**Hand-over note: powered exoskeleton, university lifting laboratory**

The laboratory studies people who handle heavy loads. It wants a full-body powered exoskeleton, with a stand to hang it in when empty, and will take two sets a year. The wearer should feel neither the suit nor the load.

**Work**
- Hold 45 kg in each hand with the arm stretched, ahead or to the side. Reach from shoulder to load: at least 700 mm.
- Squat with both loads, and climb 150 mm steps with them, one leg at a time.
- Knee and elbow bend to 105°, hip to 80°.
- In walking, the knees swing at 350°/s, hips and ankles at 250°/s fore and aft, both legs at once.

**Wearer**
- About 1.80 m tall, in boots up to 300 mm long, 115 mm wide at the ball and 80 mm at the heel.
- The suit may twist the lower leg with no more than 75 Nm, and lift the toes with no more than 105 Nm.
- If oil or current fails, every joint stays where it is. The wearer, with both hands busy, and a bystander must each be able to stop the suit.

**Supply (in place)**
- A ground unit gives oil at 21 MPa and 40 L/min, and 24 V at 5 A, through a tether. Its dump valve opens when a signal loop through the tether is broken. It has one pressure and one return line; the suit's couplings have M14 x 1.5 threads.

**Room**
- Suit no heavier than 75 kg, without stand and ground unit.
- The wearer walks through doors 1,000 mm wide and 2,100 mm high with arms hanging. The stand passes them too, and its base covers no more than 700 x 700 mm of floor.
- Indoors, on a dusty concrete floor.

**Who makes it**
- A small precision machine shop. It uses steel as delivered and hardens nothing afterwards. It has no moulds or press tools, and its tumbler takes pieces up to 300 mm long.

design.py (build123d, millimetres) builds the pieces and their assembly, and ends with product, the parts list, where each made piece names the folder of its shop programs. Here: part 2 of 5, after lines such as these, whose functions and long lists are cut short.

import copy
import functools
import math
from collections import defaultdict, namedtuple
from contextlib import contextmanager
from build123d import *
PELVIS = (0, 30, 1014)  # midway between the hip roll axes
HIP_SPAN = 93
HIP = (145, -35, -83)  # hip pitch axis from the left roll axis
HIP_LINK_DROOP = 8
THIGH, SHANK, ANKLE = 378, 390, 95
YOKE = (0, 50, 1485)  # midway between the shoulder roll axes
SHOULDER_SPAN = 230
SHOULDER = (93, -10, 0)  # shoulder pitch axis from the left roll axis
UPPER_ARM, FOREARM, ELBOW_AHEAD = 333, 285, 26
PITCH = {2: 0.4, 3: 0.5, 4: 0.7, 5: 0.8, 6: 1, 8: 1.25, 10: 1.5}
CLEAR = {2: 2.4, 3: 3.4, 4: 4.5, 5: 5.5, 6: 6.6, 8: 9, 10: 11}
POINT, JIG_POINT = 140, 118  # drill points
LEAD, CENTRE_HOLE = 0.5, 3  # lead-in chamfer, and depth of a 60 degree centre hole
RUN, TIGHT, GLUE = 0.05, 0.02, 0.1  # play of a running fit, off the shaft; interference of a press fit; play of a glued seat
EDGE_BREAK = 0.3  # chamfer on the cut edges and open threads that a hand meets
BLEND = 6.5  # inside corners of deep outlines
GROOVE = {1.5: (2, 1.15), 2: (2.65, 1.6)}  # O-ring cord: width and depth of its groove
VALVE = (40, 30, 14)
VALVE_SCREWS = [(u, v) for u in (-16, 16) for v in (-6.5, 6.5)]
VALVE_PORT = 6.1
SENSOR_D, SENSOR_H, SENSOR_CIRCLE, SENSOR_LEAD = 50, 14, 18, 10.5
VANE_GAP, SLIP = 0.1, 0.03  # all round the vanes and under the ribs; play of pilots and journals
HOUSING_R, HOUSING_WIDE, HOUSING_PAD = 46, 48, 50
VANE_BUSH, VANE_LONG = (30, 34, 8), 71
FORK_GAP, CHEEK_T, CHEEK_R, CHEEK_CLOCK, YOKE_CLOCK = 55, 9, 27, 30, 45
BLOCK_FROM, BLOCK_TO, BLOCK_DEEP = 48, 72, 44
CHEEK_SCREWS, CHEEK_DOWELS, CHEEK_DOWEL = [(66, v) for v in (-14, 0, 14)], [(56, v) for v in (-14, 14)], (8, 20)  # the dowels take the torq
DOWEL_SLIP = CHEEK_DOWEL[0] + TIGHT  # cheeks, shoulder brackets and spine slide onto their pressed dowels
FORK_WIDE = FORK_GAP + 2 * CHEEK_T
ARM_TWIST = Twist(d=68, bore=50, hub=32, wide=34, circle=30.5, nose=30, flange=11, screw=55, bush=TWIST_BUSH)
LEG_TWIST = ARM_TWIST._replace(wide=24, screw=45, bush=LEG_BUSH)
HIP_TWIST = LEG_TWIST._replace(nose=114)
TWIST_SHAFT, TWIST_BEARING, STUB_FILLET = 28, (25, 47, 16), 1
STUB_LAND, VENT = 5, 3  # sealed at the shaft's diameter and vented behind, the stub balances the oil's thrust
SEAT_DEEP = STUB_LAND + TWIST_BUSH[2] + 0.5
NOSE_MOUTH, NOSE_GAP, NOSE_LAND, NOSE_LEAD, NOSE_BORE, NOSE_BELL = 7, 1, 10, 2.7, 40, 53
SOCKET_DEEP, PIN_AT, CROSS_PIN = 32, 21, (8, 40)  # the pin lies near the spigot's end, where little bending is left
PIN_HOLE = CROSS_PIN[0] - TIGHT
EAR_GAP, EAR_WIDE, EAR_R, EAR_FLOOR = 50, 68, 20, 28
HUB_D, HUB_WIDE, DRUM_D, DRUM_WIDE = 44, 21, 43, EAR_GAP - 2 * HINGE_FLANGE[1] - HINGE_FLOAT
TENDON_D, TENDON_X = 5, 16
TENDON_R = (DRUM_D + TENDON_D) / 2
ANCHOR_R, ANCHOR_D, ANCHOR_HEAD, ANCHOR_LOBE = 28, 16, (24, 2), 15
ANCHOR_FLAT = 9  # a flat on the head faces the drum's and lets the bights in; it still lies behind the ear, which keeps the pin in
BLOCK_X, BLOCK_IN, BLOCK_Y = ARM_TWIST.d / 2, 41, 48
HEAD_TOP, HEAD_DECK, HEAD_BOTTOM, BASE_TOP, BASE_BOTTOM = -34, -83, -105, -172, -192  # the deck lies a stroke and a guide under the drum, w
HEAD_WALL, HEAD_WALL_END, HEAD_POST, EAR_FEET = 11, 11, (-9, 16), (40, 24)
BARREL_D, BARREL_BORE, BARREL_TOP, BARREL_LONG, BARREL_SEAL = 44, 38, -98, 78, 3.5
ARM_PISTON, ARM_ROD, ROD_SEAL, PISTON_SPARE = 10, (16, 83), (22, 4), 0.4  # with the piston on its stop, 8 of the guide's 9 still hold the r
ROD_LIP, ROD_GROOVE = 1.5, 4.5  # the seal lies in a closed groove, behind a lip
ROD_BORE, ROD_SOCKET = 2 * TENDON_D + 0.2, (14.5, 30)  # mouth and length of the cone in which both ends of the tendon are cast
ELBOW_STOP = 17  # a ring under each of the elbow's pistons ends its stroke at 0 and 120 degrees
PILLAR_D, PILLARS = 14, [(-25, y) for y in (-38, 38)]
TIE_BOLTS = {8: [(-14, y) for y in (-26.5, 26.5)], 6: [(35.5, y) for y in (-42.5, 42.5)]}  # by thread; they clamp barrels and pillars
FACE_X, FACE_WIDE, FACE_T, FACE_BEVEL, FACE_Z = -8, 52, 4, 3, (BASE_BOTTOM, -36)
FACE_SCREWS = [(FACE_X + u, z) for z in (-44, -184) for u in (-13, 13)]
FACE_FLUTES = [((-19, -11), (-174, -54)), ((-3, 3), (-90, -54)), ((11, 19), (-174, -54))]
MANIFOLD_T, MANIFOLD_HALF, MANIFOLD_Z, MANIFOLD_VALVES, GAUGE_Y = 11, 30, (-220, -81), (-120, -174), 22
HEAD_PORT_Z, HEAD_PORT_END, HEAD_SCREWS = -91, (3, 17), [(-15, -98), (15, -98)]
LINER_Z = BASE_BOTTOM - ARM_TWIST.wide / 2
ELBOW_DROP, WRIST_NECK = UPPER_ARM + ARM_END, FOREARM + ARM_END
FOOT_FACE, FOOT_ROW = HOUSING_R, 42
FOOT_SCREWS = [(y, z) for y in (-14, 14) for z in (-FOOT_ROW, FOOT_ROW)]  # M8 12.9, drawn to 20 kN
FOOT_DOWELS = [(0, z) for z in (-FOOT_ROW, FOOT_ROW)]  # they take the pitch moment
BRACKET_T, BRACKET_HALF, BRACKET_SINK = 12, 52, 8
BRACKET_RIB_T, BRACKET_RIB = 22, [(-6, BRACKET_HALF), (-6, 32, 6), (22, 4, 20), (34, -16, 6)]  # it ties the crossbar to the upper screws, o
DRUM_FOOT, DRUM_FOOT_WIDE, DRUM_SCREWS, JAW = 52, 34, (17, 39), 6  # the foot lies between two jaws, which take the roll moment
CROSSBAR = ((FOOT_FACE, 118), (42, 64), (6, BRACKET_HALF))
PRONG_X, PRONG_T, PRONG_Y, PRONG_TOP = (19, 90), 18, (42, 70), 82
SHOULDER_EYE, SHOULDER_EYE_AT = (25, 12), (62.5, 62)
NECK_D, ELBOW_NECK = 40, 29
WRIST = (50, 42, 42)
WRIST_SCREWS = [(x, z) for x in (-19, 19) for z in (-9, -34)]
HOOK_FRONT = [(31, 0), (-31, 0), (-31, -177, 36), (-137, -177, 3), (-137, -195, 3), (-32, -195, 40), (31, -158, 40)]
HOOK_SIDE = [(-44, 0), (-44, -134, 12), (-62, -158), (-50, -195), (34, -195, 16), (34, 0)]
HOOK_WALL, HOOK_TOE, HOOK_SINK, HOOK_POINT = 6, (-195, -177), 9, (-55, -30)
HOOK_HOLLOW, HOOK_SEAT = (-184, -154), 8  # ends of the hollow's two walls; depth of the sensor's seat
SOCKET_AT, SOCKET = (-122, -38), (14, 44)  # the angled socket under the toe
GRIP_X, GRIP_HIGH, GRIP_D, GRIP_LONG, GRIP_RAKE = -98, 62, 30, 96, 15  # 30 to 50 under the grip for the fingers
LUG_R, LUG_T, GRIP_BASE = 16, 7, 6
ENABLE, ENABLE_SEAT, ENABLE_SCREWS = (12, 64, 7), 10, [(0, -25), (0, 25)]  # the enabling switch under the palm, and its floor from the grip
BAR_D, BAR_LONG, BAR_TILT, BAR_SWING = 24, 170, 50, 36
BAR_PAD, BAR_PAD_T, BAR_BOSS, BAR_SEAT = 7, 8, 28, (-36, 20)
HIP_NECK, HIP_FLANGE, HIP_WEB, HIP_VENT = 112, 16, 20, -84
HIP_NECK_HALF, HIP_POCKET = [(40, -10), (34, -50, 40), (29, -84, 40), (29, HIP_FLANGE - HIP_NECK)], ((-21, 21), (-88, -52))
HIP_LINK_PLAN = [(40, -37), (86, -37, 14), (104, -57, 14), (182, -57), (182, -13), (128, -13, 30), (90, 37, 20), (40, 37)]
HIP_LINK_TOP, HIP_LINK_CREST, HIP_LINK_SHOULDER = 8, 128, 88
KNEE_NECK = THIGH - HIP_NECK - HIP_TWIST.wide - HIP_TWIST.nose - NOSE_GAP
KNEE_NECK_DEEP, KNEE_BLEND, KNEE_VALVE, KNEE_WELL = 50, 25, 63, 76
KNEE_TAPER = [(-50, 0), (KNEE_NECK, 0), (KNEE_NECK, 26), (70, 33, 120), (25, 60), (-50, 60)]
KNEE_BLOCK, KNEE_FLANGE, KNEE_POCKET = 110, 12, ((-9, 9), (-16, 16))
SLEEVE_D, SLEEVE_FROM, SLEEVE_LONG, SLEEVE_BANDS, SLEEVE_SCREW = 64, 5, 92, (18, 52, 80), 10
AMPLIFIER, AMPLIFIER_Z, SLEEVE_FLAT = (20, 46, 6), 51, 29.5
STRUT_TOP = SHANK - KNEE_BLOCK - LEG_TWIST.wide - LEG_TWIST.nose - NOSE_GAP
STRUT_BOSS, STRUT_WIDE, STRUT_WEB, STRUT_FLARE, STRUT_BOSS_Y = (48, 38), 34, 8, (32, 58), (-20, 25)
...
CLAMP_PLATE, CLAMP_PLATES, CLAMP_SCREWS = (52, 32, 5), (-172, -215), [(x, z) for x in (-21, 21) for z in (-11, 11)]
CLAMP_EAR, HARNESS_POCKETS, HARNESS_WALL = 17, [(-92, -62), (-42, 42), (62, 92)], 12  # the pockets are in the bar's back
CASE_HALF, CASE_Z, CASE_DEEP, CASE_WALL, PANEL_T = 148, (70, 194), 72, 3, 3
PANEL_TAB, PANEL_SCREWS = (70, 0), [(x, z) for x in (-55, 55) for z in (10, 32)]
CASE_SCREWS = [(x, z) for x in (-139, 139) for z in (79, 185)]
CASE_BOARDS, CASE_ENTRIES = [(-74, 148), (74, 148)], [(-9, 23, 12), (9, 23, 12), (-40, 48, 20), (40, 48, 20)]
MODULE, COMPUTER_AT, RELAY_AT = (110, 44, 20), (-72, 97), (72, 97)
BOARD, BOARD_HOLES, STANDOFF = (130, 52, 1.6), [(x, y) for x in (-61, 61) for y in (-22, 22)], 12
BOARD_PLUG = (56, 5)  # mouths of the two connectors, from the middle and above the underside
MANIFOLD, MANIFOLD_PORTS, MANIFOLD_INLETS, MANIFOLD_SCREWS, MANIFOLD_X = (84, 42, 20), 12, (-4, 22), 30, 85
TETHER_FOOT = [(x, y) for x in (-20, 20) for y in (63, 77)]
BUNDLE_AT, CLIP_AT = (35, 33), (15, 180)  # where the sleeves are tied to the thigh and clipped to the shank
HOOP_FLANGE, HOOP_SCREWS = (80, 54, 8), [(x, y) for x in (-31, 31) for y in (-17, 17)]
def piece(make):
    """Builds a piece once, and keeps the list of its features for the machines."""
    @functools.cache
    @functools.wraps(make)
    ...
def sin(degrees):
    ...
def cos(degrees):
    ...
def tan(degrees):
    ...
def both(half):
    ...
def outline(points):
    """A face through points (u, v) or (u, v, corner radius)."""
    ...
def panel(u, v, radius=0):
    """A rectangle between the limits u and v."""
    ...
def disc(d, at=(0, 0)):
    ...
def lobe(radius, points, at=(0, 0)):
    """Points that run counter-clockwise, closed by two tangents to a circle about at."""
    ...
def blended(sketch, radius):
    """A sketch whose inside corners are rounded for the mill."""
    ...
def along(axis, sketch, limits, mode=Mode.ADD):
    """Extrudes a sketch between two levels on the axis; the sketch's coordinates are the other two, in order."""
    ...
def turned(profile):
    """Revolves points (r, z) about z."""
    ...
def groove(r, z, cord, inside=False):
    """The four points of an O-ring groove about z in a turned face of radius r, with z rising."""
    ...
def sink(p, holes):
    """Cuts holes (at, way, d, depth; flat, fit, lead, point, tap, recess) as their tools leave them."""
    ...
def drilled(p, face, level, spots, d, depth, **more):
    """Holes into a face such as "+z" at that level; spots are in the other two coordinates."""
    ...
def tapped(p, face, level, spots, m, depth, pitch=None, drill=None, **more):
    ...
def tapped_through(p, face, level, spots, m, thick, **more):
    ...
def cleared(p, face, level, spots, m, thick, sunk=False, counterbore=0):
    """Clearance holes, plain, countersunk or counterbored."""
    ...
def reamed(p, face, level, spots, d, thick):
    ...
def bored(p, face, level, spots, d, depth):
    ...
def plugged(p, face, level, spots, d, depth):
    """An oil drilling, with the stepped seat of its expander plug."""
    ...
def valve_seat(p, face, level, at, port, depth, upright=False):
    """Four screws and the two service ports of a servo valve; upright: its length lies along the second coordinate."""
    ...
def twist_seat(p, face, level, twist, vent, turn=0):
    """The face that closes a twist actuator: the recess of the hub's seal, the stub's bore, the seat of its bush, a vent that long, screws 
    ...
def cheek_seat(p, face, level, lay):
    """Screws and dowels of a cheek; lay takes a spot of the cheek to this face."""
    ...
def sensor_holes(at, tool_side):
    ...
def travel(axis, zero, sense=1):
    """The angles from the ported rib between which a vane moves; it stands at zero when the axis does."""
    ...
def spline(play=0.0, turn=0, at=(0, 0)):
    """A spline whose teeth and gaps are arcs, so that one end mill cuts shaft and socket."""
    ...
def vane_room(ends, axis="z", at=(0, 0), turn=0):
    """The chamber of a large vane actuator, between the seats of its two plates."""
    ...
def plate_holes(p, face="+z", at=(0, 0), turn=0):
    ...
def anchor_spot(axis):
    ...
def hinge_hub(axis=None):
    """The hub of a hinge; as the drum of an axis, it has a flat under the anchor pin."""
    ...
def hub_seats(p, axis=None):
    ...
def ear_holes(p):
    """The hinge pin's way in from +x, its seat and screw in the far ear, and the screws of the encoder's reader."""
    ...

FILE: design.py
@piece
def make_anchor_pin():  # pressed through the drum's web; the bights of both tendons lie under its head
    r, head, under = (ANCHOR_D + 2 * TIGHT) / 2, ANCHOR_HEAD[0] / 2, TENDON_X + TENDON_D + 0.5
    with BuildPart() as p:
        turned([(0, -HUB_WIDE / 2), (r - LEAD, -HUB_WIDE / 2), (r, 1 - HUB_WIDE / 2), (r, under, 1), (head, under, 0.9), (head, under + ANCHOR_HEAD[1] - LEAD), (head - LEAD, under + ANCHOR_HEAD[1]), (0, under + ANCHOR_HEAD[1])])
        along("z", panel((-ANCHOR_HEAD[0], -ANCHOR_FLAT), both(head)), (0, EAR_GAP), Mode.SUBTRACT)
    return p.part


# ---- Leg

@piece
def make_left_hip_link():
    x, y, z = HIP
    droop = lambda u, v, *r: (u * cos(HIP_LINK_DROOP) + v * sin(HIP_LINK_DROOP), v * cos(HIP_LINK_DROOP) - u * sin(HIP_LINK_DROOP), *r)
    half, top, inner, outer = BLOCK_DEEP / 2, z + BLOCK_TO + HIP_LINK_TOP, x - FORK_WIDE / 2, x + FORK_WIDE / 2
    front = [droop(BLOCK_FROM, half), droop(BLOCK_FROM, -half), droop((-z - BLOCK_FROM - half * cos(HIP_LINK_DROOP)) / sin(HIP_LINK_DROOP), -half),
             (x + FORK_GAP / 2, z + BLOCK_FROM), (x + FORK_GAP / 2, z + BLOCK_TO), (outer, z + BLOCK_TO), (outer, top, 6), (HIP_LINK_CREST, top, 50), droop(HIP_LINK_SHOULDER, half, 30)]
    with BuildPart() as p:
        along("y", outline(front), both(80))
        along("z", outline(HIP_LINK_PLAN), both(80), Mode.INTERSECT)
        for side in (-1, 1):
            along("y", outline([droop(0, -40), droop(BLOCK_TO, -40), droop(BLOCK_TO, 40), droop(0, 40)]), (side * FORK_GAP / 2, side * 80), Mode.SUBTRACT)
        ear = lobe(CHEEK_R, [(y + CHEEK_R, z + BLOCK_FROM), (y - half, z + BLOCK_FROM)], (y, z))
        along("x", ear - spline(at=(y, z)), (inner, x - FORK_GAP / 2))
        for face, side in (("+y", 1), ("-y", -1)):
            cheek_seat(p, face, side * FORK_GAP / 2, droop)
        cheek_seat(p, "+x", x + FORK_GAP / 2, lambda u, v: (y + v, z + u))
    return p.part


@piece
def make_right_hip_link():
    with BuildPart() as p:
        mirror(make_left_hip_link(), about=Plane.YZ)
    return p.part


def housing_outline():
    return disc(2 * HOUSING_R) + panel((0, HOUSING_PAD), both(VALVE[0] / 2))


@piece
def make_hip_housing():
    neck = outline([(-x, *rest) for x, *rest in HIP_NECK_HALF] + HIP_NECK_HALF[::-1])
    with BuildPart() as p:
        along("z", blended(housing_outline() + neck, BLEND), both(HOUSING_WIDE / 2))
        along("y", disc(HIP_TWIST.d), (-HIP_NECK, HIP_FLANGE - HIP_NECK))
        vane_room(travel("hip pitch", 90 - CHEEK_CLOCK))
        for side in (-1, 1):
            along("z", panel(*HIP_POCKET, BLEND), (side * HIP_WEB / 2, side * HOUSING_WIDE), Mode.SUBTRACT)
        plate_holes(p)
        valve_seat(p, "+x", HOUSING_PAD, (0, 0), 4, 24)
        twist_seat(p, "-y", -HIP_NECK, HIP_TWIST, HIP_NECK + HIP_VENT - SEAT_DEEP, 180)
        drilled(p, "+z", HIP_WEB / 2, [(0, HIP_VENT)], VENT, HIP_WEB / 2)
    return p.part


@piece
def make_thigh_sleeve():
    r, bore = SLEEVE_D / 2, NOSE_BELL / 2 + RUN
    bands = [point for z in SLEEVE_BANDS for point in ((r, z - 2), (r - 1, z - 2), (r - 1, z + 2), (r, z + 2))]
    with BuildPart() as p:
        turned([(bore, 0), (r - 1, 0), (r, 1), *bands, (r, SLEEVE_LONG - 1), (r - 1, SLEEVE_LONG), (bore, SLEEVE_LONG)])
        along("y", panel(both(r), (AMPLIFIER_Z - AMPLIFIER[1] / 2 - 1, AMPLIFIER_Z + AMPLIFIER[1] / 2 + 1)), (-r - 1, -SLEEVE_FLAT), Mode.SUBTRACT)
        tapped(p, "+y", r, [(0, SLEEVE_SCREW)], 5, 7.5, drill=9)
    return p.part


@piece
def make_knee_housing():
    with BuildPart() as p:
        with BuildSketch() as side:
            Circle(HOUSING_R)
            Rectangle(KNEE_NECK + 10, KNEE_NECK_DEEP, align=(Align.MIN, Align.CENTER))
            fillet([v for v in side.vertices() if 0 < v.X < HOUSING_R], KNEE_BLEND)
        extrude(amount=HOUSING_WIDE / 2, both=True)
        revolve(outline(KNEE_TAPER), Axis.X, mode=Mode.INTERSECT)
        vane_room(travel("knee", CHEEK_CLOCK))
        plate_holes(p)
        valve_seat(p, "+z", HOUSING_WIDE / 2, (KNEE_VALVE, 0), 4, HOUSING_WIDE / 2, upright=True)
        bored(p, "+x", KNEE_NECK, [(0, 0)], TWIST_BEARING[0], SOCKET_DEEP)
        drilled(p, "+x", KNEE_NECK - SOCKET_DEEP, [(0, 0)], 19.5, KNEE_NECK - SOCKET_DEEP - KNEE_WELL, flat=True)
        plugged(p, "+x", KNEE_WELL, [(v, 0) for v in both(VALVE_PORT)], 5, 48)
        reamed(p, "+z", HOUSING_WIDE / 2, [(KNEE_NECK - PIN_AT, 0)], PIN_HOLE, HOUSING_WIDE)
    return p.part


@piece
def make_knee_block():
    with BuildPart() as p:
        along("z", panel(both(FORK_GAP / 2), both(BLOCK_DEEP / 2)), (-BLOCK_TO, -BLOCK_FROM))
        along("z", panel(both(FORK_WIDE / 2), both(LEG_TWIST.d / 2 + 1), 10), (-BLOCK_TO - KNEE_FLANGE, -BLOCK_TO))
        along("z", disc(LEG_TWIST.d), (-KNEE_BLOCK, -BLOCK_TO - KNEE_FLANGE))
        along("z", panel(*KNEE_POCKET, BLEND), (-BLOCK_TO - KNEE_FLANGE, 0), Mode.SUBTRACT)
        for face, side in (("+x", 1), ("-x", -1)):
            cheek_seat(p, face, side * FORK_GAP / 2, lambda u, v: (v, -u))
        twist_seat(p, "-z", -KNEE_BLOCK, LEG_TWIST, KNEE_BLOCK - BLOCK_TO - KNEE_FLANGE - SEAT_DEEP, -90)
    return p.part


@piece
def make_shank_strut():
    y, z = CYLINDER_EYE
    half, neck, boss = STRUT_WIDE / 2, HUB_WIDE / 2, STRUT_TOP - STRUT_BOSS[1]
    (low, high), (front, back) = STRUT_FLARE, STRUT_BOSS_Y
    flank, throat = [(half, front), *[(STRUT_BOSS[0] / 2, v, 20) for v in both(6)], (half + 2, back, 10)], y + 18
    with BuildPart() as p:
        along("x", blended(outline(STRUT_SIDE) + disc(HUB_D), BLEND), both(half))
        along("y", outline([(-neck, 0), (neck, 0), (neck, low), (half, high), (half, boss), (-half, boss), (-half, high), (-neck, low)]), both(40), Mode.INTERSECT)
        along("x", lobe(EYE_R, [(0, z - EYE_R), (0, z + EYE_R)], CYLINDER_EYE), both(half))
        along("z", outline(flank + [(-x, *rest) for x, *rest in flank[::-1]]), (boss, STRUT_TOP))
        along("z", panel(both(LUG_GAP / 2), (y - 20, throat), 4.2), (z - 15, z + 15), Mode.SUBTRACT)
        hinge_hub()
        for pocket in STRUT_POCKETS:
            for side in (-1, 1):
                along("x", outline(pocket), (side * STRUT_WEB / 2, side * STRUT_WIDE), Mode.SUBTRACT)
        hub_seats(p)
        for face, side in (("+x", 1), ("-x", -1)):
            tapped(p, face, side * half, [CLIP_AT], 5, 12)
        reamed(p, "+x", half, [CYLINDER_EYE], PIN_HOLE, STRUT_WIDE)
        bored(p, "+z", STRUT_TOP, [(0, 0)], TWIST_BEARING[0], SOCKET_DEEP)
        drilled(p, "+x", STRUT_BOSS[0] / 2, [(0, STRUT_TOP - PIN_AT)], PIN_HOLE, STRUT_BOSS[0] + 1.5, fit="ream")
    return p.part


@piece
def make_ankle_barrel():
    half, (bottom, top) = CYLINDER_SQUARE / 2, CYLINDER_Z
    with BuildPart() as p:
        along("z", panel(both(half), (CYLINDER_FRONT, half), 2), CYLINDER_Z)
        along("x", lobe(EYE_R - 0.5, [(-12, top), (12, top)]), both(LUG_GAP / 2 - 0.2))
        reamed(p, "+x", LUG_GAP / 2 - 0.2, [(0, 0)], 10, LUG_GAP)
        bored(p, "-z", bottom, [(0, 0)], CYLINDER_BORE, CYLINDER_FLOOR - bottom)
        tapped(p, "-z", bottom, GLAND_SCREWS, 4, 10)
        plugged(p, "-z", bottom, [(0, CYLINDER_PASSAGE)], 5, CYLINDER_VALVE - VALVE_PORT - bottom + 1)
        plugged(p, "+z", top, [(0, CYLINDER_PASSAGE)], 5, top - CYLINDER_VALVE - VALVE_PORT + 1)
        valve_seat(p, "-y", CYLINDER_FRONT, (0, CYLINDER_VALVE), 4, 7, upright=True)
        plugged(p, "-y", CYLINDER_FRONT, [(0, z) for z in CYLINDER_FEEDS], 4, 16)
    return p.part


@piece
def make_ankle_gland():
    """It guides the rod on the oil's side of the rod seal."""
    bore, spigot, pilot, cup = CYLINDER_ROD / 2 + RUN / 2, CYLINDER_BORE / 2 - RUN / 2, (GLAND_PILOT[0] - SLIP) / 2, CUP[0] / 2
    with BuildPart() as p:
        turned([(cup + GROOVE_BEVEL * tan(SEAL_LEAD), -GLAND_T), (pilot - LEAD, -GLAND_T), (pilot, LEAD - GLAND_T), (pilot, -GLAND_FLANGE), (GLAND_CORNER, -GLAND_FLANGE), (GLAND_CORNER, 0),
                (spigot, 0), *groove(spigot, 2.8, 1.5), (spigot, GLAND_SPIGOT - LEAD), (spigot - LEAD, GLAND_SPIGOT), (bore, GLAND_SPIGOT),
                (bore, CUP_GROOVE - GLAND_T), (cup, CUP_GROOVE - GLAND_T), (cup, GROOVE_BEVEL - GLAND_T)])
        along("z", panel(both(CYLINDER_SQUARE / 2), both(CYLINDER_SQUARE / 2)), both(GLAND_T), Mode.INTERSECT)
        cleared(p, "-z", -GLAND_FLANGE, GLAND_SCREWS, 4, GLAND_FLANGE)
    return p.part


@piece
def make_ankle_gland_cover():
    """It backs the rod seal's heel and carries the wiper."""
    recess = GLAND_PILOT[1] + PILOT_CLEAR
    with BuildPart() as p:
        along("z", panel(both(CYLINDER_SQUARE / 2), both(CYLINDER_SQUARE / 2)) & disc(2 * GLAND_CORNER), (-COVER_T, 0))
        along("z", disc(COVER_NOSE[0]), (-COVER_LONG, -COVER_T))
        bored(p, "+z", 0, [(0, 0)], GLAND_PILOT[0], recess)
        drilled(p, "+z", -recess, [(0, 0)], CYLINDER_ROD + 2 * COVER_GAP, COVER_T - recess, flat=True, fit="bore")
        bored(p, "-z", -COVER_LONG, [(0, 0)], *WIPER[:2])
        cleared(p, "+z", 0, GLAND_SCREWS, 4, COVER_T)
    return p.part


@piece
def make_ankle_rod():
    rod, head = CYLINDER_ROD / 2, CYLINDER_BORE / 2 - RUN / 2
    with BuildPart() as p:
        turned([(0, -ROD_LONG), (rod - ROD_BEVEL * tan(SEAL_LEAD), -ROD_LONG), (rod, ROD_BEVEL - ROD_LONG), (rod, -PISTON_LONG), (head, -PISTON_LONG),
                *groove(head, -PISTON_LONG / 2, 2), (head, -LEAD), (head - LEAD, 0), (0, 0)])
        tapped(p, "-z", -ROD_LONG, [(0, 0)], 8, 12)
    return p.part


@piece
def make_ankle_bracket():
    with BuildPart() as p:
        along("x", outline([*BRACKET_SIDE, (12, 10)]) + lobe(EAR_R, [(-26, 0), (-26, -34), (BRACKET_BACK - 2, -34)]), both(EAR_WIDE / 2))
        along("y", outline(BRACKET_HALF_FRONT + [(-x, *rest) for x, *rest in BRACKET_HALF_FRONT[::-1]]), both(60), Mode.INTERSECT)
        along("z", panel(both(EAR_GAP / 2), (BRACKET_POCKET, 60), BLEND), (-EAR_FLOOR, 30), Mode.SUBTRACT)
        along("z", panel(both(ROD_END_GAP / 2), (-60, 0)), (-EAR_FLOOR, 30), Mode.SUBTRACT)
        for side in (-1, 1):
            along("x", outline(BRACKET_WINDOW), (side * BRACKET_WEB / 2, side * EAR_WIDE), Mode.SUBTRACT)
        ear_holes(p)
        drilled(p, "-x", -EAR_WIDE / 2, [(-LEVER, 0)], PIN_HOLE, EAR_WIDE + 1.5, fit="ream")
        bored(p, "+y", BRACKET_BACK, [(0, -ANKLE)], TWIST_BEARING[0], SOCKET_DEEP)
        drilled(p, "+y", BRACKET_BACK - SOCKET_DEEP, [(0, -ANKLE)], TRUNNION[0] - TIGHT, BRACKET_BACK - SOCKET_DEEP - BRACKET_FRONT + 1.5, fit="ream")  # in line with the socket
        drilled(p, "-x", -24, [(BRACKET_BACK - PIN_AT, -ANKLE)], PIN_HOLE, 49, fit="ream")
    return p.part


# ---- Foot. The leg stands on the sole; the wearer's boot is bound to the foot plate, which only the two force sensors carry.

def sole_outline():
    half, heel, wing = FOOT_HALF + SOLE_RIM, FOOT_HEEL + SOLE_RIM, LEG_TWIST.d / 2 + SOLE_RIM
    inner, outer, toe, edge = FOOT_X - half, FOOT_X + half, FOOT_BALL - half, RAIL_HALF + SOLE_RIM
    return outline([(wing, heel, 6), (inner + 2, heel, 54), (inner, -100, 200), (inner, toe, half), (outer, toe, half), (outer, TOE_BACK + 2, 4.2),
                    (edge, TOE_BACK + 4, 6), (edge + 3, -40, 30), (wing, 0, 30)])


def toe_rim(radius):
    """The places of the screws round the toe cap's nose, from the ball of the foot."""
    return [Plane((radius * sin(a), -radius * cos(a), EDGE_SCREW), z_dir=(sin(a), -cos(a), 0)) for a in TOE_RIM]


def rail_screws():
    return [(0, y) for y in RAIL_SCREWS]

@piece
def make_left_foot_plate():
    (low, high), toe, heel = FOOT_PLATE_Z, FOOT_BALL - FOOT_HALF, HEEL_Y + HEEL_R
    edge = lambda side: [(FOOT_X + side * FOOT_HALF, toe, FOOT_HALF), (FOOT_X + side * FOOT_HALF, FOOT_WAIST[0], 15), (HEEL_X + side * HEEL_R, FOOT_WAIST[1], 30), (HEEL_X + side * HEEL_R, heel, HEEL_R)]
    with BuildPart() as p:
        along("z", outline(edge(1) + edge(-1)[::-1]), FOOT_PLATE_Z)
        for at in FOOT_SENSORS:
            cleared(p, "+z", high, sensor_holes(at, True), 5, high - low, sunk=True)
        for face, side in (("+x", 1), ("-x", -1)):
            tapped(p, face, FOOT_X + side * FOOT_HALF, [(y, (low + high) / 2) for y in (*TOE_SCREWS, TOE_STRAP_Y)], 4, 11)
            tapped(p, face, HEEL_X + side * HEEL_R, [(HEEL_Y + y, (low + high) / 2) for y in HEEL_SCREWS], 4, 11)
        tapped(p, "+y", heel, [(HEEL_X, (low + high) / 2)], 4, 11)
        sink(p, [{"at": tuple(at.origin + (FOOT_X, FOOT_BALL, low)), "way": tuple(-at.z_dir), "d": 3.3, "depth": 13, "tap": (4, PITCH[4], 11)} for at in toe_rim(TOE_R - TOE_WALL)])
    return p.part


@piece
def make_right_foot_plate():
    with BuildPart() as p:
        mirror(make_left_foot_plate(), about=Plane.YZ)
    return p.part


@piece
def make_left_sole():
    floor = FOOT_PLATE_Z[0] - SENSOR_H
    with BuildPart() as p:
        along("z", sole_outline(), SOLE_Z)
        along("z", outline(SOLE_POCKET), (floor, 0), Mode.SUBTRACT)
        along("z", panel(*SOLE_WELL, 12), (floor, 0), Mode.SUBTRACT)
        for at in FOOT_SENSORS:
            cleared(p, "-z", SOLE_Z[0], sensor_holes(at, False), 5, floor - SOLE_Z[0], sunk=True)
        cleared(p, "-z", SOLE_Z[0], POST_SCREWS + rail_screws(), 6, SOLE_Z[1] - SOLE_Z[0], sunk=True)
        drilled(p, "+x", 20, [FOOT_LEAD], 8, 21 - SOLE_POCKET[0][0])
    return p.part


@piece
def make_right_sole():
    with BuildPart() as p:
        mirror(make_left_sole(), about=Plane.YZ)
    return p.part


@piece
def make_tread():
    with BuildPart() as p:
        along("z", sole_outline(), both(TREAD_T / 2))
    return p.part


@piece
def make_heel_post():
    floor, half = SOLE_Z[1], LEG_TWIST.d / 2
    with BuildPart() as p:
        along("y", lobe(half, [(u, floor) for u in both(half)]), (POST_Y, POST_Y + POST_T))
        along("z", panel(both(POST_FOOT[2]), (POST_FOOT[0], POST_Y)), (floor, floor + POST_FOOT[1]))
        twist_seat(p, "-y", POST_Y, LEG_TWIST, POST_T - SEAT_DEEP, -90)
        tapped(p, "-z", floor, POST_SCREWS, 6, 14)
    return p.part


@piece
def make_foot_rail():
    with BuildPart() as p:
        along("x", outline(RAIL_SIDE), both(RAIL_HALF))
        along("x", outline(RAIL_SIDE) & panel((RAIL_SIDE[-1][0], 0), both(RAIL_BOSS + 1)), both(RAIL_BOSS))
        tapped(p, "-z", SOLE_Z[1], rail_screws(), 6, 14)
        bored(p, "+y", RAIL_BACK, [(0, 0)], TRUNNION_BUSH[0], TRUNNION_OUT)
    return p.part


def toe_dome(inset=0):
    """The toe cap's outside, or its inside: half a revolve ahead of the ball of the foot, carried back from there to a raked face."""
    (knee, big), (shoulder, small), back = TOE_KNEE, TOE_SHOULDER, TOE_BACK - FOOT_BALL
    lean = math.degrees(math.atan2(TOE_R - shoulder, TOE_HIGH - knee))
    half = [(TOE_R - inset, 0), (TOE_R - inset - knee * tan(TOE_DRAFT), knee - inset * tan(lean / 2), big - inset), (shoulder - inset * tan(45 - lean / 2), TOE_HIGH - inset, small - inset)]
    with BuildPart(mode=Mode.PRIVATE) as p:
        add(Rot(0, 0, 180) * Solid.revolve(Plane.XZ * outline([(0, 0), *half, (0, TOE_HIGH - inset)]), 180, Axis.Z))
        along("y", outline([*half, *[(-r, *rest) for r, *rest in half[::-1]]]), (0, back))
        along("x", outline([(back, 0), (back, TOE_HIGH), (back - TOE_RAKE, TOE_HIGH)]), both(TOE_R), Mode.SUBTRACT)
    return p.part


@piece
def make_toe_cap():
    with BuildPart() as p:
        add(toe_dome())
        add(toe_dome(TOE_WALL), mode=Mode.SUBTRACT)
        along("y", panel(both(TOE_WINDOW[0] / 2), (-20, TOE_WINDOW[1]), 14), (-TOE_R, 0), Mode.SUBTRACT)
        along("z", panel(both(TOE_EYE[0] / 2), TOE_EYE[1], 8), (TOE_WINDOW[1], TOE_HIGH), Mode.SUBTRACT)
        for face, side in (("+x", 1), ("-x", -1)):
            cleared(p, face, side * TOE_R, [(y - FOOT_BALL, EDGE_SCREW) for y in TOE_SCREWS], 4, TOE_WALL)
        sink(p, [{"at": tuple(at.origin), "way": tuple(-at.z_dir), "d": CLEAR[4], "depth": TOE_WALL + 1} for at in toe_rim(TOE_R)])
    return p.part


@piece
def make_heel_strap():
    """A cup round the heel of the foot plate, screwed to its edge."""
    cup, outside = lambda r: outline([(-r, HEEL_SIDE[0][0]), (r, HEEL_SIDE[0][0]), (r, r, r), (-r, r, r)]), HEEL_R + HEEL_T
    with BuildPart() as p:
        along("z", cup(outside) - cup(HEEL_R), (0, HEEL_HIGH))
        along("x", outline(HEEL_SIDE), both(outside + 1), Mode.INTERSECT)
        along("y", panel(*HEEL_WINDOW, 16), (0, outside + 1), Mode.SUBTRACT)
        along("y", disc(CLEAR[4], (0, EDGE_SCREW)), (0, outside + 1), Mode.SUBTRACT)
        for y in HEEL_SCREWS:
            along("x", disc(CLEAR[4], (y, EDGE_SCREW)), both(outside + 1), Mode.SUBTRACT)
    return p.part


# ---- Arm

@piece
def make_shoulder_housing():
    with BuildPart() as p:
        along("z", lobe(HOUSING_R, [(-HOUSING_PAD, -30), *[(u, -FOOT_FACE) for u in both(HOUSING_PAD)], (HOUSING_PAD, VALVE[0] / 2)]), both(HOUSING_WIDE / 2))
        vane_room(travel("shoulder roll", YOKE_CLOCK))
        plate_holes(p)
        valve_seat(p, "+x", HOUSING_PAD, (0, 0), 4, 24)
        tapped(p, "-y", -FOOT_FACE, [spot[::-1] for spot in FOOT_SCREWS], 8, 18, drill=20)
        reamed(p, "-y", -FOOT_FACE, [spot[::-1] for spot in FOOT_DOWELS], PIN_HOLE, CHEEK_DOWEL[1] / 2)
    return p.part


def bracket_seats():
    """The bracket's thickness at its screws; the last one goes through the rib."""
    return (BRACKET_T, FOOT_SCREWS[:-1]), (BRACKET_RIB_T, FOOT_SCREWS[-1:])


@piece
def make_left_shoulder_bracket():
    x, y, z = CROSSBAR
    prong = outline([(PRONG_Y[0], z[1]), (PRONG_Y[1], z[1]), (PRONG_Y[1], PRONG_TOP, 13.9), (PRONG_Y[0], PRONG_TOP, 13.9)])
    heel = [(y[1], level) for level in z]
    plate = outline([(-HOUSING_WIDE / 2, -BRACKET_HALF, 6), (HOUSING_WIDE / 2, -BRACKET_HALF, 6), *heel, (-HOUSING_WIDE / 2, BRACKET_HALF, 6)])
    jaws = [SHOULDER[0] + u for u in both((DRUM_FOOT_WIDE + RUN) / 2)]
    with BuildPart() as p:
        along("x", plate, (FOOT_FACE, FOOT_FACE + BRACKET_T))
        along("x", outline(BRACKET_RIB + heel), (FOOT_FACE, FOOT_FACE + BRACKET_RIB_T))
        along("z", panel(x, (y[0] - JAW, y[1])) - panel(jaws, (0, y[0])), z)
        along("z", panel((PRONG_X[0], x[0]), (PRONG_Y[0], y[1])), (z[1] - 14, z[1]))
        for start in PRONG_X:
            along("x", prong, (start, start + PRONG_T))
        along("y", lobe(SHOULDER_EYE[0] / 2, [(SHOULDER_EYE_AT[0] + u, z[1]) for u in both(SHOULDER_EYE[0] / 2)], SHOULDER_EYE_AT), (y[0] - JAW, y[0] + JAW))
        drilled(p, "-y", y[0] - JAW, [SHOULDER_EYE_AT], SHOULDER_EYE[1], 2 * JAW + 0.5, lead=LEAD)
        for thick, spots in bracket_seats():
            cleared(p, "+x", FOOT_FACE + thick, spots, 8, thick, counterbore=BRACKET_SINK)
        reamed(p, "-x", FOOT_FACE, FOOT_DOWELS, DOWEL_SLIP, BRACKET_T)
        cleared(p, "+y", y[1], [(SHOULDER[0], level) for level in DRUM_SCREWS], 8, y[1] - y[0])
    return p.part


@piece
def make_right_shoulder_bracket():
    with BuildPart() as p:
        mirror(make_left_shoulder_bracket(), about=Plane.YZ)
    return p.part


@piece
def make_shoulder_drum():
    low, high = CROSSBAR[2]
    with BuildPart() as p:
        along("x", lobe(HUB_D / 2, [(DRUM_FOOT - 11, low), (DRUM_FOOT - 11, high)]), both(HUB_WIDE / 2))
        along("y", panel(both(DRUM_FOOT_WIDE / 2), (low, high)), (DRUM_FOOT - 11, DRUM_FOOT))
        hinge_hub("shoulder pitch")
        hub_seats(p, "shoulder pitch")
        tapped(p, "+y", DRUM_FOOT, [(0, z) for z in DRUM_SCREWS], 8, 15)
    return p.part


@piece
def make_elbow():
    front, back = (ELBOW_AHEAD + v for v in both(NECK_D / 2 + LEAD))
    with BuildPart() as p:
        web = lobe(HUB_D / 2, [(back, anchor_spot("elbow")[1] - ANCHOR_LOBE / 2), (back, ELBOW_NECK), (front, ELBOW_NECK)])
        along("x", web, both(HUB_WIDE / 2))
        along("z", disc(NECK_D, (0, ELBOW_AHEAD)), (ELBOW_NECK, ELBOW_DROP))
        hinge_hub("elbow")
        hub_seats(p, "elbow")
        bored(p, "+z", ELBOW_DROP, [(0, ELBOW_AHEAD)], TWIST_BEARING[0], SOCKET_DEEP)
        drilled(p, "+y", back, [(0, ELBOW_DROP - PIN_AT)], PIN_HOLE, NECK_D + 2, fit="ream")
    return p.part


def barrels():
    return [(TENDON_X, y) for y in both(TENDON_R)]


def face_holes(p, rows, drill=None):
    for face, side in (("+y", 1), ("-y", -1)):
        tapped(p, face, side * BLOCK_Y, rows, 5, 9.5, drill=drill)


@piece
def make_arm_head():
    """The deck that closes both cylinders and guides their rods, with the ears of the hinge and the walls that the face plates lie on."""
    (post_x, post_y), inner, wall = HEAD_POST, -EAR_GAP / 2, BLOCK_Y - HEAD_WALL
    half = [(post_x, post_y), (inner, post_y, 10), (inner, wall, 10), (HEAD_WALL_END, wall), (HEAD_WALL_END, BLOCK_Y), (-BLOCK_X, BLOCK_Y)]
    plan = outline(half + [(x, -y, *rest) for x, y, *rest in half[::-1]])
    with BuildPart() as p:
        along("z", panel((-BLOCK_X, BLOCK_IN), both(BLOCK_Y)), (HEAD_BOTTOM, HEAD_DECK))
        along("z", plan, (HEAD_DECK, HEAD_TOP))
        along("z", plan & panel((inner - 1, post_x), both(post_y + 10.5)), (HEAD_TOP, -EAR_FLOOR))
        for side, foot, level in zip((-1, 1), EAR_FEET, (HEAD_TOP, HEAD_DECK)):
            along("x", lobe(EAR_R, [(y, level) for y in both(foot)]), (side * EAR_GAP / 2, side * EAR_WIDE / 2))
        ear_holes(p)
        bored(p, "-z", HEAD_BOTTOM, barrels(), BARREL_D, BARREL_TOP - HEAD_BOTTOM)
        drilled(p, "-z", BARREL_TOP, barrels(), ARM_ROD[0], HEAD_DECK - BARREL_TOP + 0.5, flat=True, fit="bore", lead=LEAD, recess=(ROD_SEAL[0], ROD_LIP, ROD_GROOVE))
        for side in (-1, 1):
            start, end = Vector(-BLOCK_X, side * VALVE_PORT, HEAD_PORT_Z), Vector(HEAD_PORT_END[0], side * HEAD_PORT_END[1], HEAD_PORT_Z)
            way = (end - start).normalized()
            sink(p, [{"at": tuple(start - way), "way": tuple(way), "d": 5, "depth": (end - start).length + 2, "point": JIG_POINT}])
        drilled(p, "-z", BARREL_TOP, [(HEAD_PORT_END[0], y) for y in both(HEAD_PORT_END[1])], 4, HEAD_PORT_Z - BARREL_TOP)
        tapped(p, "-x", -BLOCK_X, HEAD_SCREWS, 4, 10.5)
        drilled(p, "-z", HEAD_BOTTOM, PILLARS, PILLAR_D, BARREL_TOP - HEAD_BOTTOM, flat=True)
        for m, spots in TIE_BOLTS.items():
            cleared(p, "-z", HEAD_BOTTOM, spots, m, HEAD_DECK - HEAD_BOTTOM)
        face_holes(p, FACE_SCREWS[:2], drill=HEAD_WALL + 5)
    return p.part


@piece
def make_arm_base():
    floor = BARREL_TOP - BARREL_LONG
    with BuildPart() as p:
        along("z", panel((-BLOCK_X, BLOCK_IN), both(BLOCK_Y)), (BASE_BOTTOM, BASE_TOP))
        for x, y in barrels():
            along("z", disc(BARREL_D + RUN, (x, y)), (floor, BASE_TOP), Mode.SUBTRACT)
            along("z", panel((x + 6, BLOCK_IN + 4), (y - 2, y + 2), 1.9), (floor - 1, BASE_TOP), Mode.SUBTRACT)  # vents the room under the piston
        twist_seat(p, "-z", BASE_BOTTOM, ARM_TWIST, BASE_TOP - BASE_BOTTOM - SEAT_DEEP)
        drilled(p, "+z", BASE_TOP, PILLARS, PILLAR_D, BASE_TOP - floor, flat=True)
        for m, spots in TIE_BOLTS.items():
            tapped(p, "+z", BASE_TOP, spots, m, 13, drill=15.5)
        face_holes(p, FACE_SCREWS[2:])
    return p.part


@piece
def make_arm_barrel():
    r, bore = BARREL_D / 2 - RUN / 2, BARREL_BORE / 2
    with BuildPart() as p:
        turned([(bore + LEAD, -BARREL_LONG), (r - LEAD, -BARREL_LONG), (r, LEAD - BARREL_LONG), *groove(r, -BARREL_SEAL, 1.5), (r, -0.3), (r - 0.3, 0), (bore, 0), (bore, 1.5 - BARREL_LONG)])
    return p.part


@piece
def make_arm_pillar():
    r = PILLAR_D / 2 - RUN
    with BuildPart() as p:
        turned([(0, -BARREL_LONG), (r - LEAD, -BARREL_LONG), (r, LEAD - BARREL_LONG), (r, -LEAD), (r - LEAD, 0), (0, 0)])
    return p.part


@piece
def make_arm_piston():  # piston and hollow rod in one: the seal runs on the rod, and the tendon lies dry inside it
    r, rod, top, hole = (BARREL_BORE - 2 * RUN) / 2, (ARM_ROD[0] - 2 * RUN) / 2, ARM_ROD[1], ROD_BORE / 2
    with BuildPart() as p:
        turned([(ROD_SOCKET[0] / 2, -ARM_PISTON), (r - LEAD, -ARM_PISTON), (r, LEAD - ARM_PISTON), *groove(r, -ARM_PISTON / 2, 2), (r, -LEAD), (r - LEAD, 0), (rod, 0, LEAD),
                (rod, top - 1), (rod - LEAD, top), (hole + 1, top), (hole, top - 4), (hole, ROD_SOCKET[1] - ARM_PISTON)])
    return p.part


@piece
def make_elbow_stop():
    r = (BARREL_BORE - GLUE) / 2
    with BuildPart() as p:
        turned([(r - 3, 0), (r - LEAD, 0), (r, LEAD), (r, ELBOW_STOP - LEAD), (r - LEAD, ELBOW_STOP), (r - 3, ELBOW_STOP)])
    return p.part


@piece
def make_face_plate():
    with BuildPart() as p:
        along("z", outline([(-FACE_WIDE / 2, 0), (-FACE_WIDE / 2, FACE_BEVEL - FACE_T), (FACE_BEVEL - FACE_WIDE / 2, -FACE_T), (FACE_WIDE / 2 - FACE_BEVEL, -FACE_T),
                            (FACE_WIDE / 2, FACE_BEVEL - FACE_T), (FACE_WIDE / 2, 0)]), FACE_Z)
        for k, (x, z) in enumerate(FACE_FLUTES):
            along("y", panel(x, z, 2.9), (-FACE_T, 1 if k == 1 else 1.5 - FACE_T), Mode.SUBTRACT)
        cleared(p, "-y", -FACE_T, [(x - FACE_X, z) for x, z in FACE_SCREWS], 5, FACE_T, sunk=True)
    return p.part


def manifold_screws():
    return [(y, LINER_Z + VALVE_SCREWS[0][1]) for y in both(VALVE_SCREWS[-1][0])]


@piece
def make_arm_manifold():
    inner, (bottom, top) = -BLOCK_X, MANIFOLD_Z
    outer, middle, ports = inner - MANIFOLD_T, inner - MANIFOLD_T / 2, both(VALVE_PORT)
    with BuildPart() as p:
        along("x", panel(both(MANIFOLD_HALF), MANIFOLD_Z, 1), (outer, inner))
        plugged(p, "+z", top, [(middle, y) for y in ports], 5, top - MANIFOLD_VALVES[0] + 1)
        plugged(p, "-z", bottom, [(middle, y) for y in ports], 5, MANIFOLD_VALVES[1] - bottom + 1)
        tapped(p, "+z", top, [(middle, y) for y in both(GAUGE_Y)], 6, 8, drill=top - MANIFOLD_VALVES[0] + 2.5)  # the transducers of the two cylinders
        for face, side in (("+y", 1), ("-y", -1)):
            plugged(p, face, side * MANIFOLD_HALF, [(middle, MANIFOLD_VALVES[0])], 4, MANIFOLD_HALF - VALVE_PORT)
        for z in MANIFOLD_VALVES:
            valve_seat(p, "-x", outer, (0, z), 3, MANIFOLD_T / 2)
        outlets = [(y, z) for y in ports for z in (HEAD_PORT_Z, LINER_Z)]
        drilled(p, "+x", inner, outlets, 9, GROOVE[1.5][1], flat=True)
        drilled(p, "+x", inner - GROOVE[1.5][1], outlets, 3, 4)
        cleared(p, "-x", outer, HEAD_SCREWS, 4, MANIFOLD_T)
        cleared(p, "-x", outer, manifold_screws(), 3, MANIFOLD_T)
    return p.part


@piece
def make_wrist_block():
    wide, deep, high = WRIST
    with BuildPart() as p:
        along("z", panel(both(wide / 2), both(deep / 2)), (-high, 0))
        along("z", disc(NECK_D), (0, WRIST_NECK))
        bored(p, "+z", WRIST_NECK, [(0, 0)], TWIST_BEARING[0], SOCKET_DEEP)
        drilled(p, "-y", -deep / 2, [(0, WRIST_NECK - PIN_AT)], PIN_HOLE, deep + 1, fit="ream")
        tapped(p, "-y", -deep / 2, WRIST_SCREWS, 6, 18)
    return p.part


@piece
def make_left_hook():
    half, front, (bottom, toe) = WRIST[0] / 2 + 0.1, HOOK_SIDE[0][0], HOOK_TOE
    heel = [(-half, HOOK_HOLLOW[0], 10), (half, HOOK_HOLLOW[1], 34)]
    with BuildPart() as p:
        along("y", outline(HOOK_FRONT), both(70))
        along("x", outline(HOOK_SIDE), both(150), Mode.INTERSECT)
        for top, floor in ((20, -WRIST[1] / 2), (-WRIST[2] - 2, front + HOOK_WALL)):
            along("y", outline([*heel, (half, top, 10), (-half, top, 10)]), (floor, 70), Mode.SUBTRACT)
        along("y", panel([GRIP_X + u for u in both(SENSOR_D / 2 + BLEND)], (toe - HOOK_SEAT, toe + BLEND), BLEND), (-SENSOR_D / 2 - 1, 70), Mode.SUBTRACT)
        cleared(p, "-y", front, WRIST_SCREWS, 6, -front - WRIST[1] / 2, counterbore=HOOK_SINK)
        cleared(p, "-z", bottom, sensor_holes((GRIP_X, 0), False), 5, toe - HOOK_SEAT - bottom)
        tapped(p, "-z", bottom, [SOCKET_AT], 8, toe - bottom + 2.5, pitch=1)
    return p.part


@piece
def make_right_hook():
    with BuildPart() as p:
        mirror(make_left_hook(), about=Plane.YZ)
    return p.part


def grip_screw(side):
    """The grip is raked: its rear end lies higher."""
    return 0, GRIP_HIGH + side * GRIP_LONG / 2 * tan(GRIP_RAKE)


@piece
def make_grip_fork():
    reach = GRIP_LONG / 2 + LUG_T
    with BuildPart() as p:
        along("z", blended(panel(both(LUG_R), both(reach)) + disc(SENSOR_D), 10), (0, GRIP_BASE))
        for side in (-1, 1):
            along("y", lobe(LUG_R, [(u, 0) for u in both(LUG_R)], grip_screw(side)), (side * GRIP_LONG / 2, side * reach))
        cleared(p, "+z", GRIP_BASE, sensor_holes((0, 0), True), 5, GRIP_BASE, sunk=True)
        for face, side in (("+y", 1), ("-y", -1)):
            cleared(p, face, side * reach, [grip_screw(side)], 6, LUG_T)
    return p.part


@piece
def make_grip():
    r, half, slant = GRIP_D / 2, GRIP_LONG / 2 / cos(GRIP_RAKE), GRIP_D * tan(GRIP_RAKE)
    end = math.ceil(half + slant / 2)
    with BuildPart() as p:
        turned([(0, -end), (r, -end), (r, end), (0, end)])
        along("x", outline([(-GRIP_D, slant - half), (GRIP_D, -slant - half), (GRIP_D, half - slant), (-GRIP_D, half + slant)]), both(GRIP_D), Mode.INTERSECT)
        along("y", panel(both(ENABLE[0] / 2 + GLUE), both(ENABLE[1] / 2 + GLUE), 4.2), (-r, -ENABLE_SEAT), Mode.SUBTRACT)
        tapped(p, "-y", -ENABLE_SEAT, ENABLE_SCREWS, 3, 11)
        sink(p, [{"at": (0, 0, side * half), "way": (0, -side * sin(GRIP_RAKE), -side * cos(GRIP_RAKE)), "d": 5, "depth": 18, "tap": (6, PITCH[6], 15)} for side in (-1, 1)])
    return p.part


def bar_seat():
    """The slanted face of the bar's foot: its middle, and the way the bar points."""
    return Vector(0, *BAR_SEAT), Vector(0, -sin(BAR_TILT), cos(BAR_TILT))


def bar_screws():
    half = (FACE_SCREWS[1][0] - FACE_SCREWS[0][0]) / 2
    return [(side * half * cos(BAR_SWING), -side * half * sin(BAR_SWING)) for side in (-1, 1)]


@piece
def make_bar_foot():
    (at, way), half = bar_seat(), BAR_BOSS / 2
    low, high = [(at.Y + s * half * way.Z, at.Z - s * half * way.Y) for s in (-1, 1)]
    (x, y), back = bar_screws()[1], BAR_SEAT[0] + 20
    with BuildPart() as p:
        along("z", outline([(-half, low[0]), (half, low[0]), (half, back), (x + BAR_PAD + 2, y + 1, BAR_PAD), (-x - BAR_PAD + 3, -y + BAR_PAD + 7, BAR_PAD), (-x - BAR_PAD, -y - 4), (-half, back)]), (0, BAR_PAD_T))
        along("x", outline([(low[0], 0), (back, 0), (back, high[1] - 6), high, low]), both(half))
        cleared(p, "+z", BAR_PAD_T, bar_screws(), 5, BAR_PAD_T)
        sink(p, [{"at": tuple(at), "way": tuple(-way), "d": 6.8, "depth": 14, "tap": (8, PITCH[8], 12)}])
    return p.part


@piece
def make_handling_bar():
    r = BAR_D / 2
    with BuildPart() as p:
        turned([(0, 0), (r - 1, 0), (r, 1), (r, BAR_LONG - 3), (r - 3, BAR_LONG), (0, BAR_LONG)])
        tapped(p, "-z", 0, [(0, 0)], 8, 22)
    return p.part


# ---- Torso

@piece
def make_pelvis():
    with BuildPart() as p:
        lobes = [Pos(x, 0) * Rot(0, 0, 90) * housing_outline() for x in both(HIP_SPAN)]
        along("y", blended(panel(both(HIP_SPAN), PELVIS_BEAM) + panel(*PELVIS_COLUMN, 3) + lobes, BLEND), both(HOUSING_WIDE / 2))
        for side in (-1, 1):
            vane_room(travel("hip roll", 90 + side * (CHEEK_CLOCK - HIP_LINK_DROOP), side), "y", (side * HIP_SPAN, 0), 90)
        for x in both(HIP_SPAN):
            plate_holes(p, "+y", (x, 0), 90)
            valve_seat(p, "+z", HOUSING_PAD, (x, 0), 4, 24)
        cleared(p, "+y", HOUSING_WIDE / 2, sensor_holes((0, PELVIS_SENSOR), False), 5, HOUSING_WIDE, counterbore=HOUSING_WIDE - PELVIS_WALL)
        tapped(p, "+y", HOUSING_WIDE / 2, SPINE_FOOT_SCREWS, 8, 18)
        reamed(p, "+y", HOUSING_WIDE / 2, SPINE_DOWELS, PIN_HOLE, CHEEK_DOWEL[1] / 2)
    return p.part


@piece
def make_spine():
    (front, foot), (back, _) = SPINE_SIDE[:2]
    with BuildPart() as p:
        along("x", outline(SPINE_SIDE), both(SPINE_WIDE / 2))
        for window in SPINE_WINDOWS:
            along("x", outline(window), both(SPINE_WIDE), Mode.SUBTRACT)
        cleared(p, "+y", back, [(x, PELVIS[2] + z) for x, z in SPINE_FOOT_SCREWS], 8, back - front)
        reamed(p, "-y", front, [(x, PELVIS[2] + z) for x, z in SPINE_DOWELS], DOWEL_SLIP, CHEEK_DOWEL[1] / 2)
        for seat, _, row in SPINE_LAP:
            cleared(p, "+y", seat, [(x, YOKE[2] + z) for x, z in row], 8, seat - SPINE_FACE)
        tapped(p, "-z", foot, TETHER_FOOT, 6, 10, drill=12)
        for face, side in (("+x", 1), ("-x", -1)):
            tapped(p, face, side * SPINE_WIDE / 2, [(SPINE_MANIFOLD[0], SPINE_MANIFOLD[1] + z) for z in both(MANIFOLD_SCREWS)], 4, 11.5)
    return p.part

def yoke_plate(side):
    """The front (-1) or back (1) plate of the yoke, whose splined pockets hold the shoulder rotors."""
    inner, outer = side * FORK_GAP / 2, side * (FORK_GAP / 2 + YOKE_T)
    face = "+y" if side > 0 else "-y"
    with BuildPart() as p:
        along("y", outline(YOKE_HALF + [(-x, *rest) for x, *rest in YOKE_HALF[::-1]]), (inner, outer))
        for x in both(SHOULDER_SPAN):
            along("y", spline(turn=YOKE_CLOCK, at=(x, 0)), (inner, side * (VANE_LONG / 2 + 0.5)), Mode.SUBTRACT)
        for x, z in YOKE_POCKETS:
            for hand in (-1, 1):
                along("y", panel([hand * u for u in x], z, 10), (inner, outer - side * YOKE_SKIN), Mode.SUBTRACT)
        cleared(p, face, outer, YOKE_SCREWS, 6, YOKE_T, sunk=True)
        reamed(p, "-y" if side > 0 else "+y", inner, YOKE_DOWELS, CHEEK_DOWEL[0] + SLIP, YOKE_DOWEL_OUT)
        if side > 0:
            cleared(p, face, outer, SPINE_TOP_SCREWS, 8, YOKE_T)
            tapped_through(p, face, outer, PANEL_SCREWS, 5, YOKE_T)
        else:
            cleared(p, "+y", inner, sensor_holes((0, HARNESS_SENSOR), False), 5, YOKE_T, sunk=True)
            tapped(p, face, outer, YOKE_DOTS, 4, 6, lead=EDGE_BREAK)
    return p


@piece
def make_yoke_front():
    return yoke_plate(-1).part


@piece
def make_yoke_back():
    return yoke_plate(1).part


@piece
def make_yoke_core():
    half = FORK_GAP / 2
    with BuildPart() as p:
        along("y", panel(both(CORE_HALF), (YOKE_NOTCH, YOKE_TOP)), both(half))
        along("y", panel(both(CORE_EYE[0] / 2), both(CORE_EYE[0] / 2), CORE_EYE[1]), both(half), Mode.SUBTRACT)
        for side in (-1, 1):
            along("y", outline([(side * x, *rest) for x, *rest in CORE_WINDOW]), both(half), Mode.SUBTRACT)
        for face, side in (("+y", 1), ("-y", -1)):
            tapped(p, face, side * half, YOKE_SCREWS, 6, 15)
        reamed(p, "+y", half, YOKE_DOWELS, PIN_HOLE, FORK_GAP)  # right through, so that both plates' dowels stand in line
        tapped(p, "+y", half, SPINE_TOP_SCREWS, 8, 18)
        tapped(p, "+z", YOKE_TOP, HOOP_SCREWS, 6, 14)
        tapped(p, "+z", YOKE_TOP, [(x + u, 0) for x in both(MANIFOLD_X) for u in both(MANIFOLD_SCREWS)], 4, 11.5, drill=13)
    return p.part


@piece
def make_limb_manifold():
    long, wide, high = MANIFOLD
    with BuildPart() as p:
        along("x", panel(both(wide / 2), both(high / 2), 3), both(long / 2))
        cleared(p, "+z", high / 2, [(u, 0) for u in both(MANIFOLD_SCREWS)], 4, high)
        for u, v in zip(MANIFOLD_INLETS, both(MANIFOLD_PORTS)):  # pressure and return galleries with ISO 9974 ports
            tapped(p, "+x", long / 2, [(v, 0)], 10, 9.5, pitch=1, drill=long / 2 - u + 1)
            tapped(p, "+y", wide / 2, [(u, 0)], 10, 8.5, pitch=1, drill=wide / 2 - v + 2)
    return p.part


def box_entries():
    return [(BOX_Y[1] - BOX_WALL - BOX_BOSS - BOARD_PLUG[1], z) for z in BOX_BOARDS]


@piece
def make_pelvis_box():
    front, back = BOX_Y
    inside = panel(both(BOX_HALF - BOX_WALL), (BOX_Z[0] + BOX_WALL, BOX_Z[1] - BOX_WALL))
    posts = [panel(sorted((x - math.copysign(5, x), math.copysign(120, x))), sorted((z - math.copysign(5, z), math.copysign(120, z)))) for x, z in BOX_SCREWS]
    spots = [(x, z + v) for z in BOX_BOARDS for x, v in BOARD_HOLES]
    with BuildPart() as p:
        along("y", panel(both(BOX_HALF), BOX_Z, 8), BOX_Y)
        along("y", disc(SENSOR_D), (back, 0))
        with BuildSketch(mode=Mode.PRIVATE) as room:
            add(inside - posts)
            fillet(room.vertices(), 4.2)
        along("y", room.sketch.face(), (front, back - BOX_WALL), Mode.SUBTRACT)
        for x in both(BOARD_HOLES[-1][0]):
            along("y", panel((x - 4, x + 4), (BOX_BOARDS[0] - BOARD[1] / 2, BOX_BOARDS[1] + BOARD[1] / 2), 3.9), (back - BOX_WALL - BOX_BOSS, back - BOX_WALL))
        tapped(p, "-y", front, BOX_SCREWS, 5, 12)
        tapped_through(p, "-y", back - BOX_WALL - BOX_BOSS, spots, 3, BOX_WALL + BOX_BOSS)
        cleared(p, "-y", back - BOX_WALL, sensor_holes((0, 0), True), 5, BOX_WALL - back, sunk=True)
        for face, side in (("+x", 1), ("-x", -1)):
            drilled(p, face, side * BOX_HALF, box_entries(), min(GROMMETS), BOX_WALL + 0.5)
    return p.part


@piece
def make_pelvis_lid():
    with BuildPart() as p:
        along("y", panel(both(BOX_HALF), BOX_Z, 8), (-LID_T, 0))
        along("y", outline(LID_RECESS), (-LID_T, LID_SINK - LID_T), Mode.SUBTRACT)
        cleared(p, "-y", -LID_T, BOX_SCREWS, 5, LID_T, sunk=True)
        cleared(p, "-y", LID_SINK - LID_T, LID_HOLES, 5, LID_T - LID_SINK)
    return p.part


@piece
def make_harness_stem():
    (bottom, top), crest, knee, ankle = STEM_HEAD[1], STEM_EYE_Z + STEM_EYE[0], (-STEM_T, STEM_KNEE[0]), (-STEM_T - STEM_AHEAD, STEM_KNEE[1])
    side = [(0, crest), (-STEM_T, crest), (*knee, 40), (*ankle, 20), (ankle[0], STEM_FOOT), (-STEM_AHEAD + 4, STEM_FOOT), (-STEM_AHEAD + 4, STEM_KNEE[1], 20), (0, STEM_KNEE[0] - 16, 40)]
    half, wide = STEM_WIDE / 2, STEM_HEAD[0][1]
    front = outline([(wide, top, 4), (-wide, top, 4), (-wide, bottom, 4), (-half, bottom), (-half, STEM_FOOT - 1), (half, STEM_FOOT - 1), (half, bottom), (wide, bottom, 4)])
    lean = math.degrees(math.atan2(STEM_AHEAD, knee[1] - ankle[1]))
    on_slope = lambda z, proud=0: (knee[0] + (z - knee[1]) * tan(lean) - proud, z)
    with BuildPart() as p:
        along("x", outline(side), both(wide))
        along("y", blended(front + disc(STEM_EYE[0], (0, STEM_EYE_Z)), 10), both(60), Mode.INTERSECT)
        along("y", disc(STEM_EYE[1], (0, STEM_EYE_Z + 6)), both(60), Mode.SUBTRACT)
        along("x", outline([on_slope(knee[1] - 4, -1), (*on_slope(knee[1] - 24, STEM_RIB[1]), 20), (*on_slope(ankle[1] + 20, STEM_RIB[1]), 20), on_slope(ankle[1] + 2, -1)]), both(STEM_RIB[0] / 2))
        cleared(p, "-y", -STEM_T, sensor_holes((0, 0), True), 5, STEM_T, sunk=True)
        tapped_through(p, "-y", -STEM_T, [(x, HARNESS_BAR_Z + z) for x, z in HARNESS_SCREWS], 6, STEM_T)
        tapped_through(p, "-y", ankle[0], [(x, level + z) for level in CLAMP_PLATES for x, z in CLAMP_SCREWS], 5, STEM_T + 4)
        sink(p, [{"at": (x, *on_slope(z)), "way": (0, cos(lean), -sin(lean)), "d": 3, "depth": 2 * STEM_T} for x, z in STEM_DOTS])
    return p.part


@piece
def make_harness_bar():
    long, high, deep = HARNESS_BAR
    right = [(long / 2 - HARNESS_CORNER, -high / 2), (long / 2, HARNESS_CORNER - high / 2), (long / 2, high / 2 - HARNESS_CORNER), (long / 2 - HARNESS_CORNER, high / 2)]
    with BuildPart() as p:
        along("x", outline([(0, -high / 2), (0, high / 2), (-deep / 2, high / 2), (-deep, high / 2 - HARNESS_BEVEL), (-deep, HARNESS_BEVEL - high / 2), (-deep / 2, -high / 2)]), both(long / 2))
        along("y", outline(right + [(-x, -z) for x, z in right]), both(deep + 1), Mode.INTERSECT)
        for x in HARNESS_POCKETS:
            along("y", panel(x, both(high / 2 - 8), 10), (HARNESS_WALL - deep, 0), Mode.SUBTRACT)
        along("x", disc(HARNESS_BOSS[0], (-deep / 2, 0)), (-long / 2, -long / 2 - HARNESS_BOSS[1]))
        drilled(p, "-x", -long / 2 - HARNESS_BOSS[1], [(-deep / 2, 0)], HARNESS_BOSS[2], HARNESS_BOSS[1], flat=True)
        cleared(p, "-y", -deep, HARNESS_SCREWS, 6, deep, counterbore=HARNESS_SINK)
        tapped(p, "-y", -deep, HARNESS_HOLES, 4, 8)
    return p.part


@piece
def make_harness_clamp():
    wide, high, thick = CLAMP_PLATE
    with BuildPart() as p:
        along("z", blended(panel(both(wide / 2), both(high / 2)) + [disc(CLAMP_EAR, at) for at in CLAMP_SCREWS], 3), (0, thick))
        cleared(p, "+z", thick, CLAMP_SCREWS, 5, thick)
    return p.part


def module_holes():
    return [(u * (MODULE[0] / 2 - 5), u * (MODULE[1] / 2 - 5)) for u in (-1, 1)]


def case_units():
    return [(x - u, z + v) for x, z in (COMPUTER_AT, RELAY_AT) for u, v in module_holes()]


def case_standoffs():
    return [(x + u, z + v) for x, z in CASE_BOARDS for u, v in BOARD_HOLES]


@piece
def make_case_panel():
    (tab, low), (bottom, top), half, high = PANEL_TAB, CASE_Z, SPINE_WIDE / 2 + 2, SPINE_TOP - YOKE[2] + 2
    notch = [(-half, low, 4), (-half, high, 3), (half, high, 3), (half, low, 4)]  # for the spine
    with BuildPart() as p:
        along("z", outline([(tab, low, 4), (tab, bottom, 4), (CASE_HALF, bottom, 4), (CASE_HALF, top, 4), (-CASE_HALF, top, 4), (-CASE_HALF, bottom, 4), (-tab, bottom, 4), (-tab, low, 4), *notch]), (0, PANEL_T))
        cleared(p, "+z", PANEL_T, PANEL_SCREWS, 5, PANEL_T)
        cleared(p, "+z", PANEL_T, CASE_SCREWS, 4, PANEL_T)
        cleared(p, "+z", PANEL_T, case_standoffs() + case_units(), 3, PANEL_T)
    return p.part
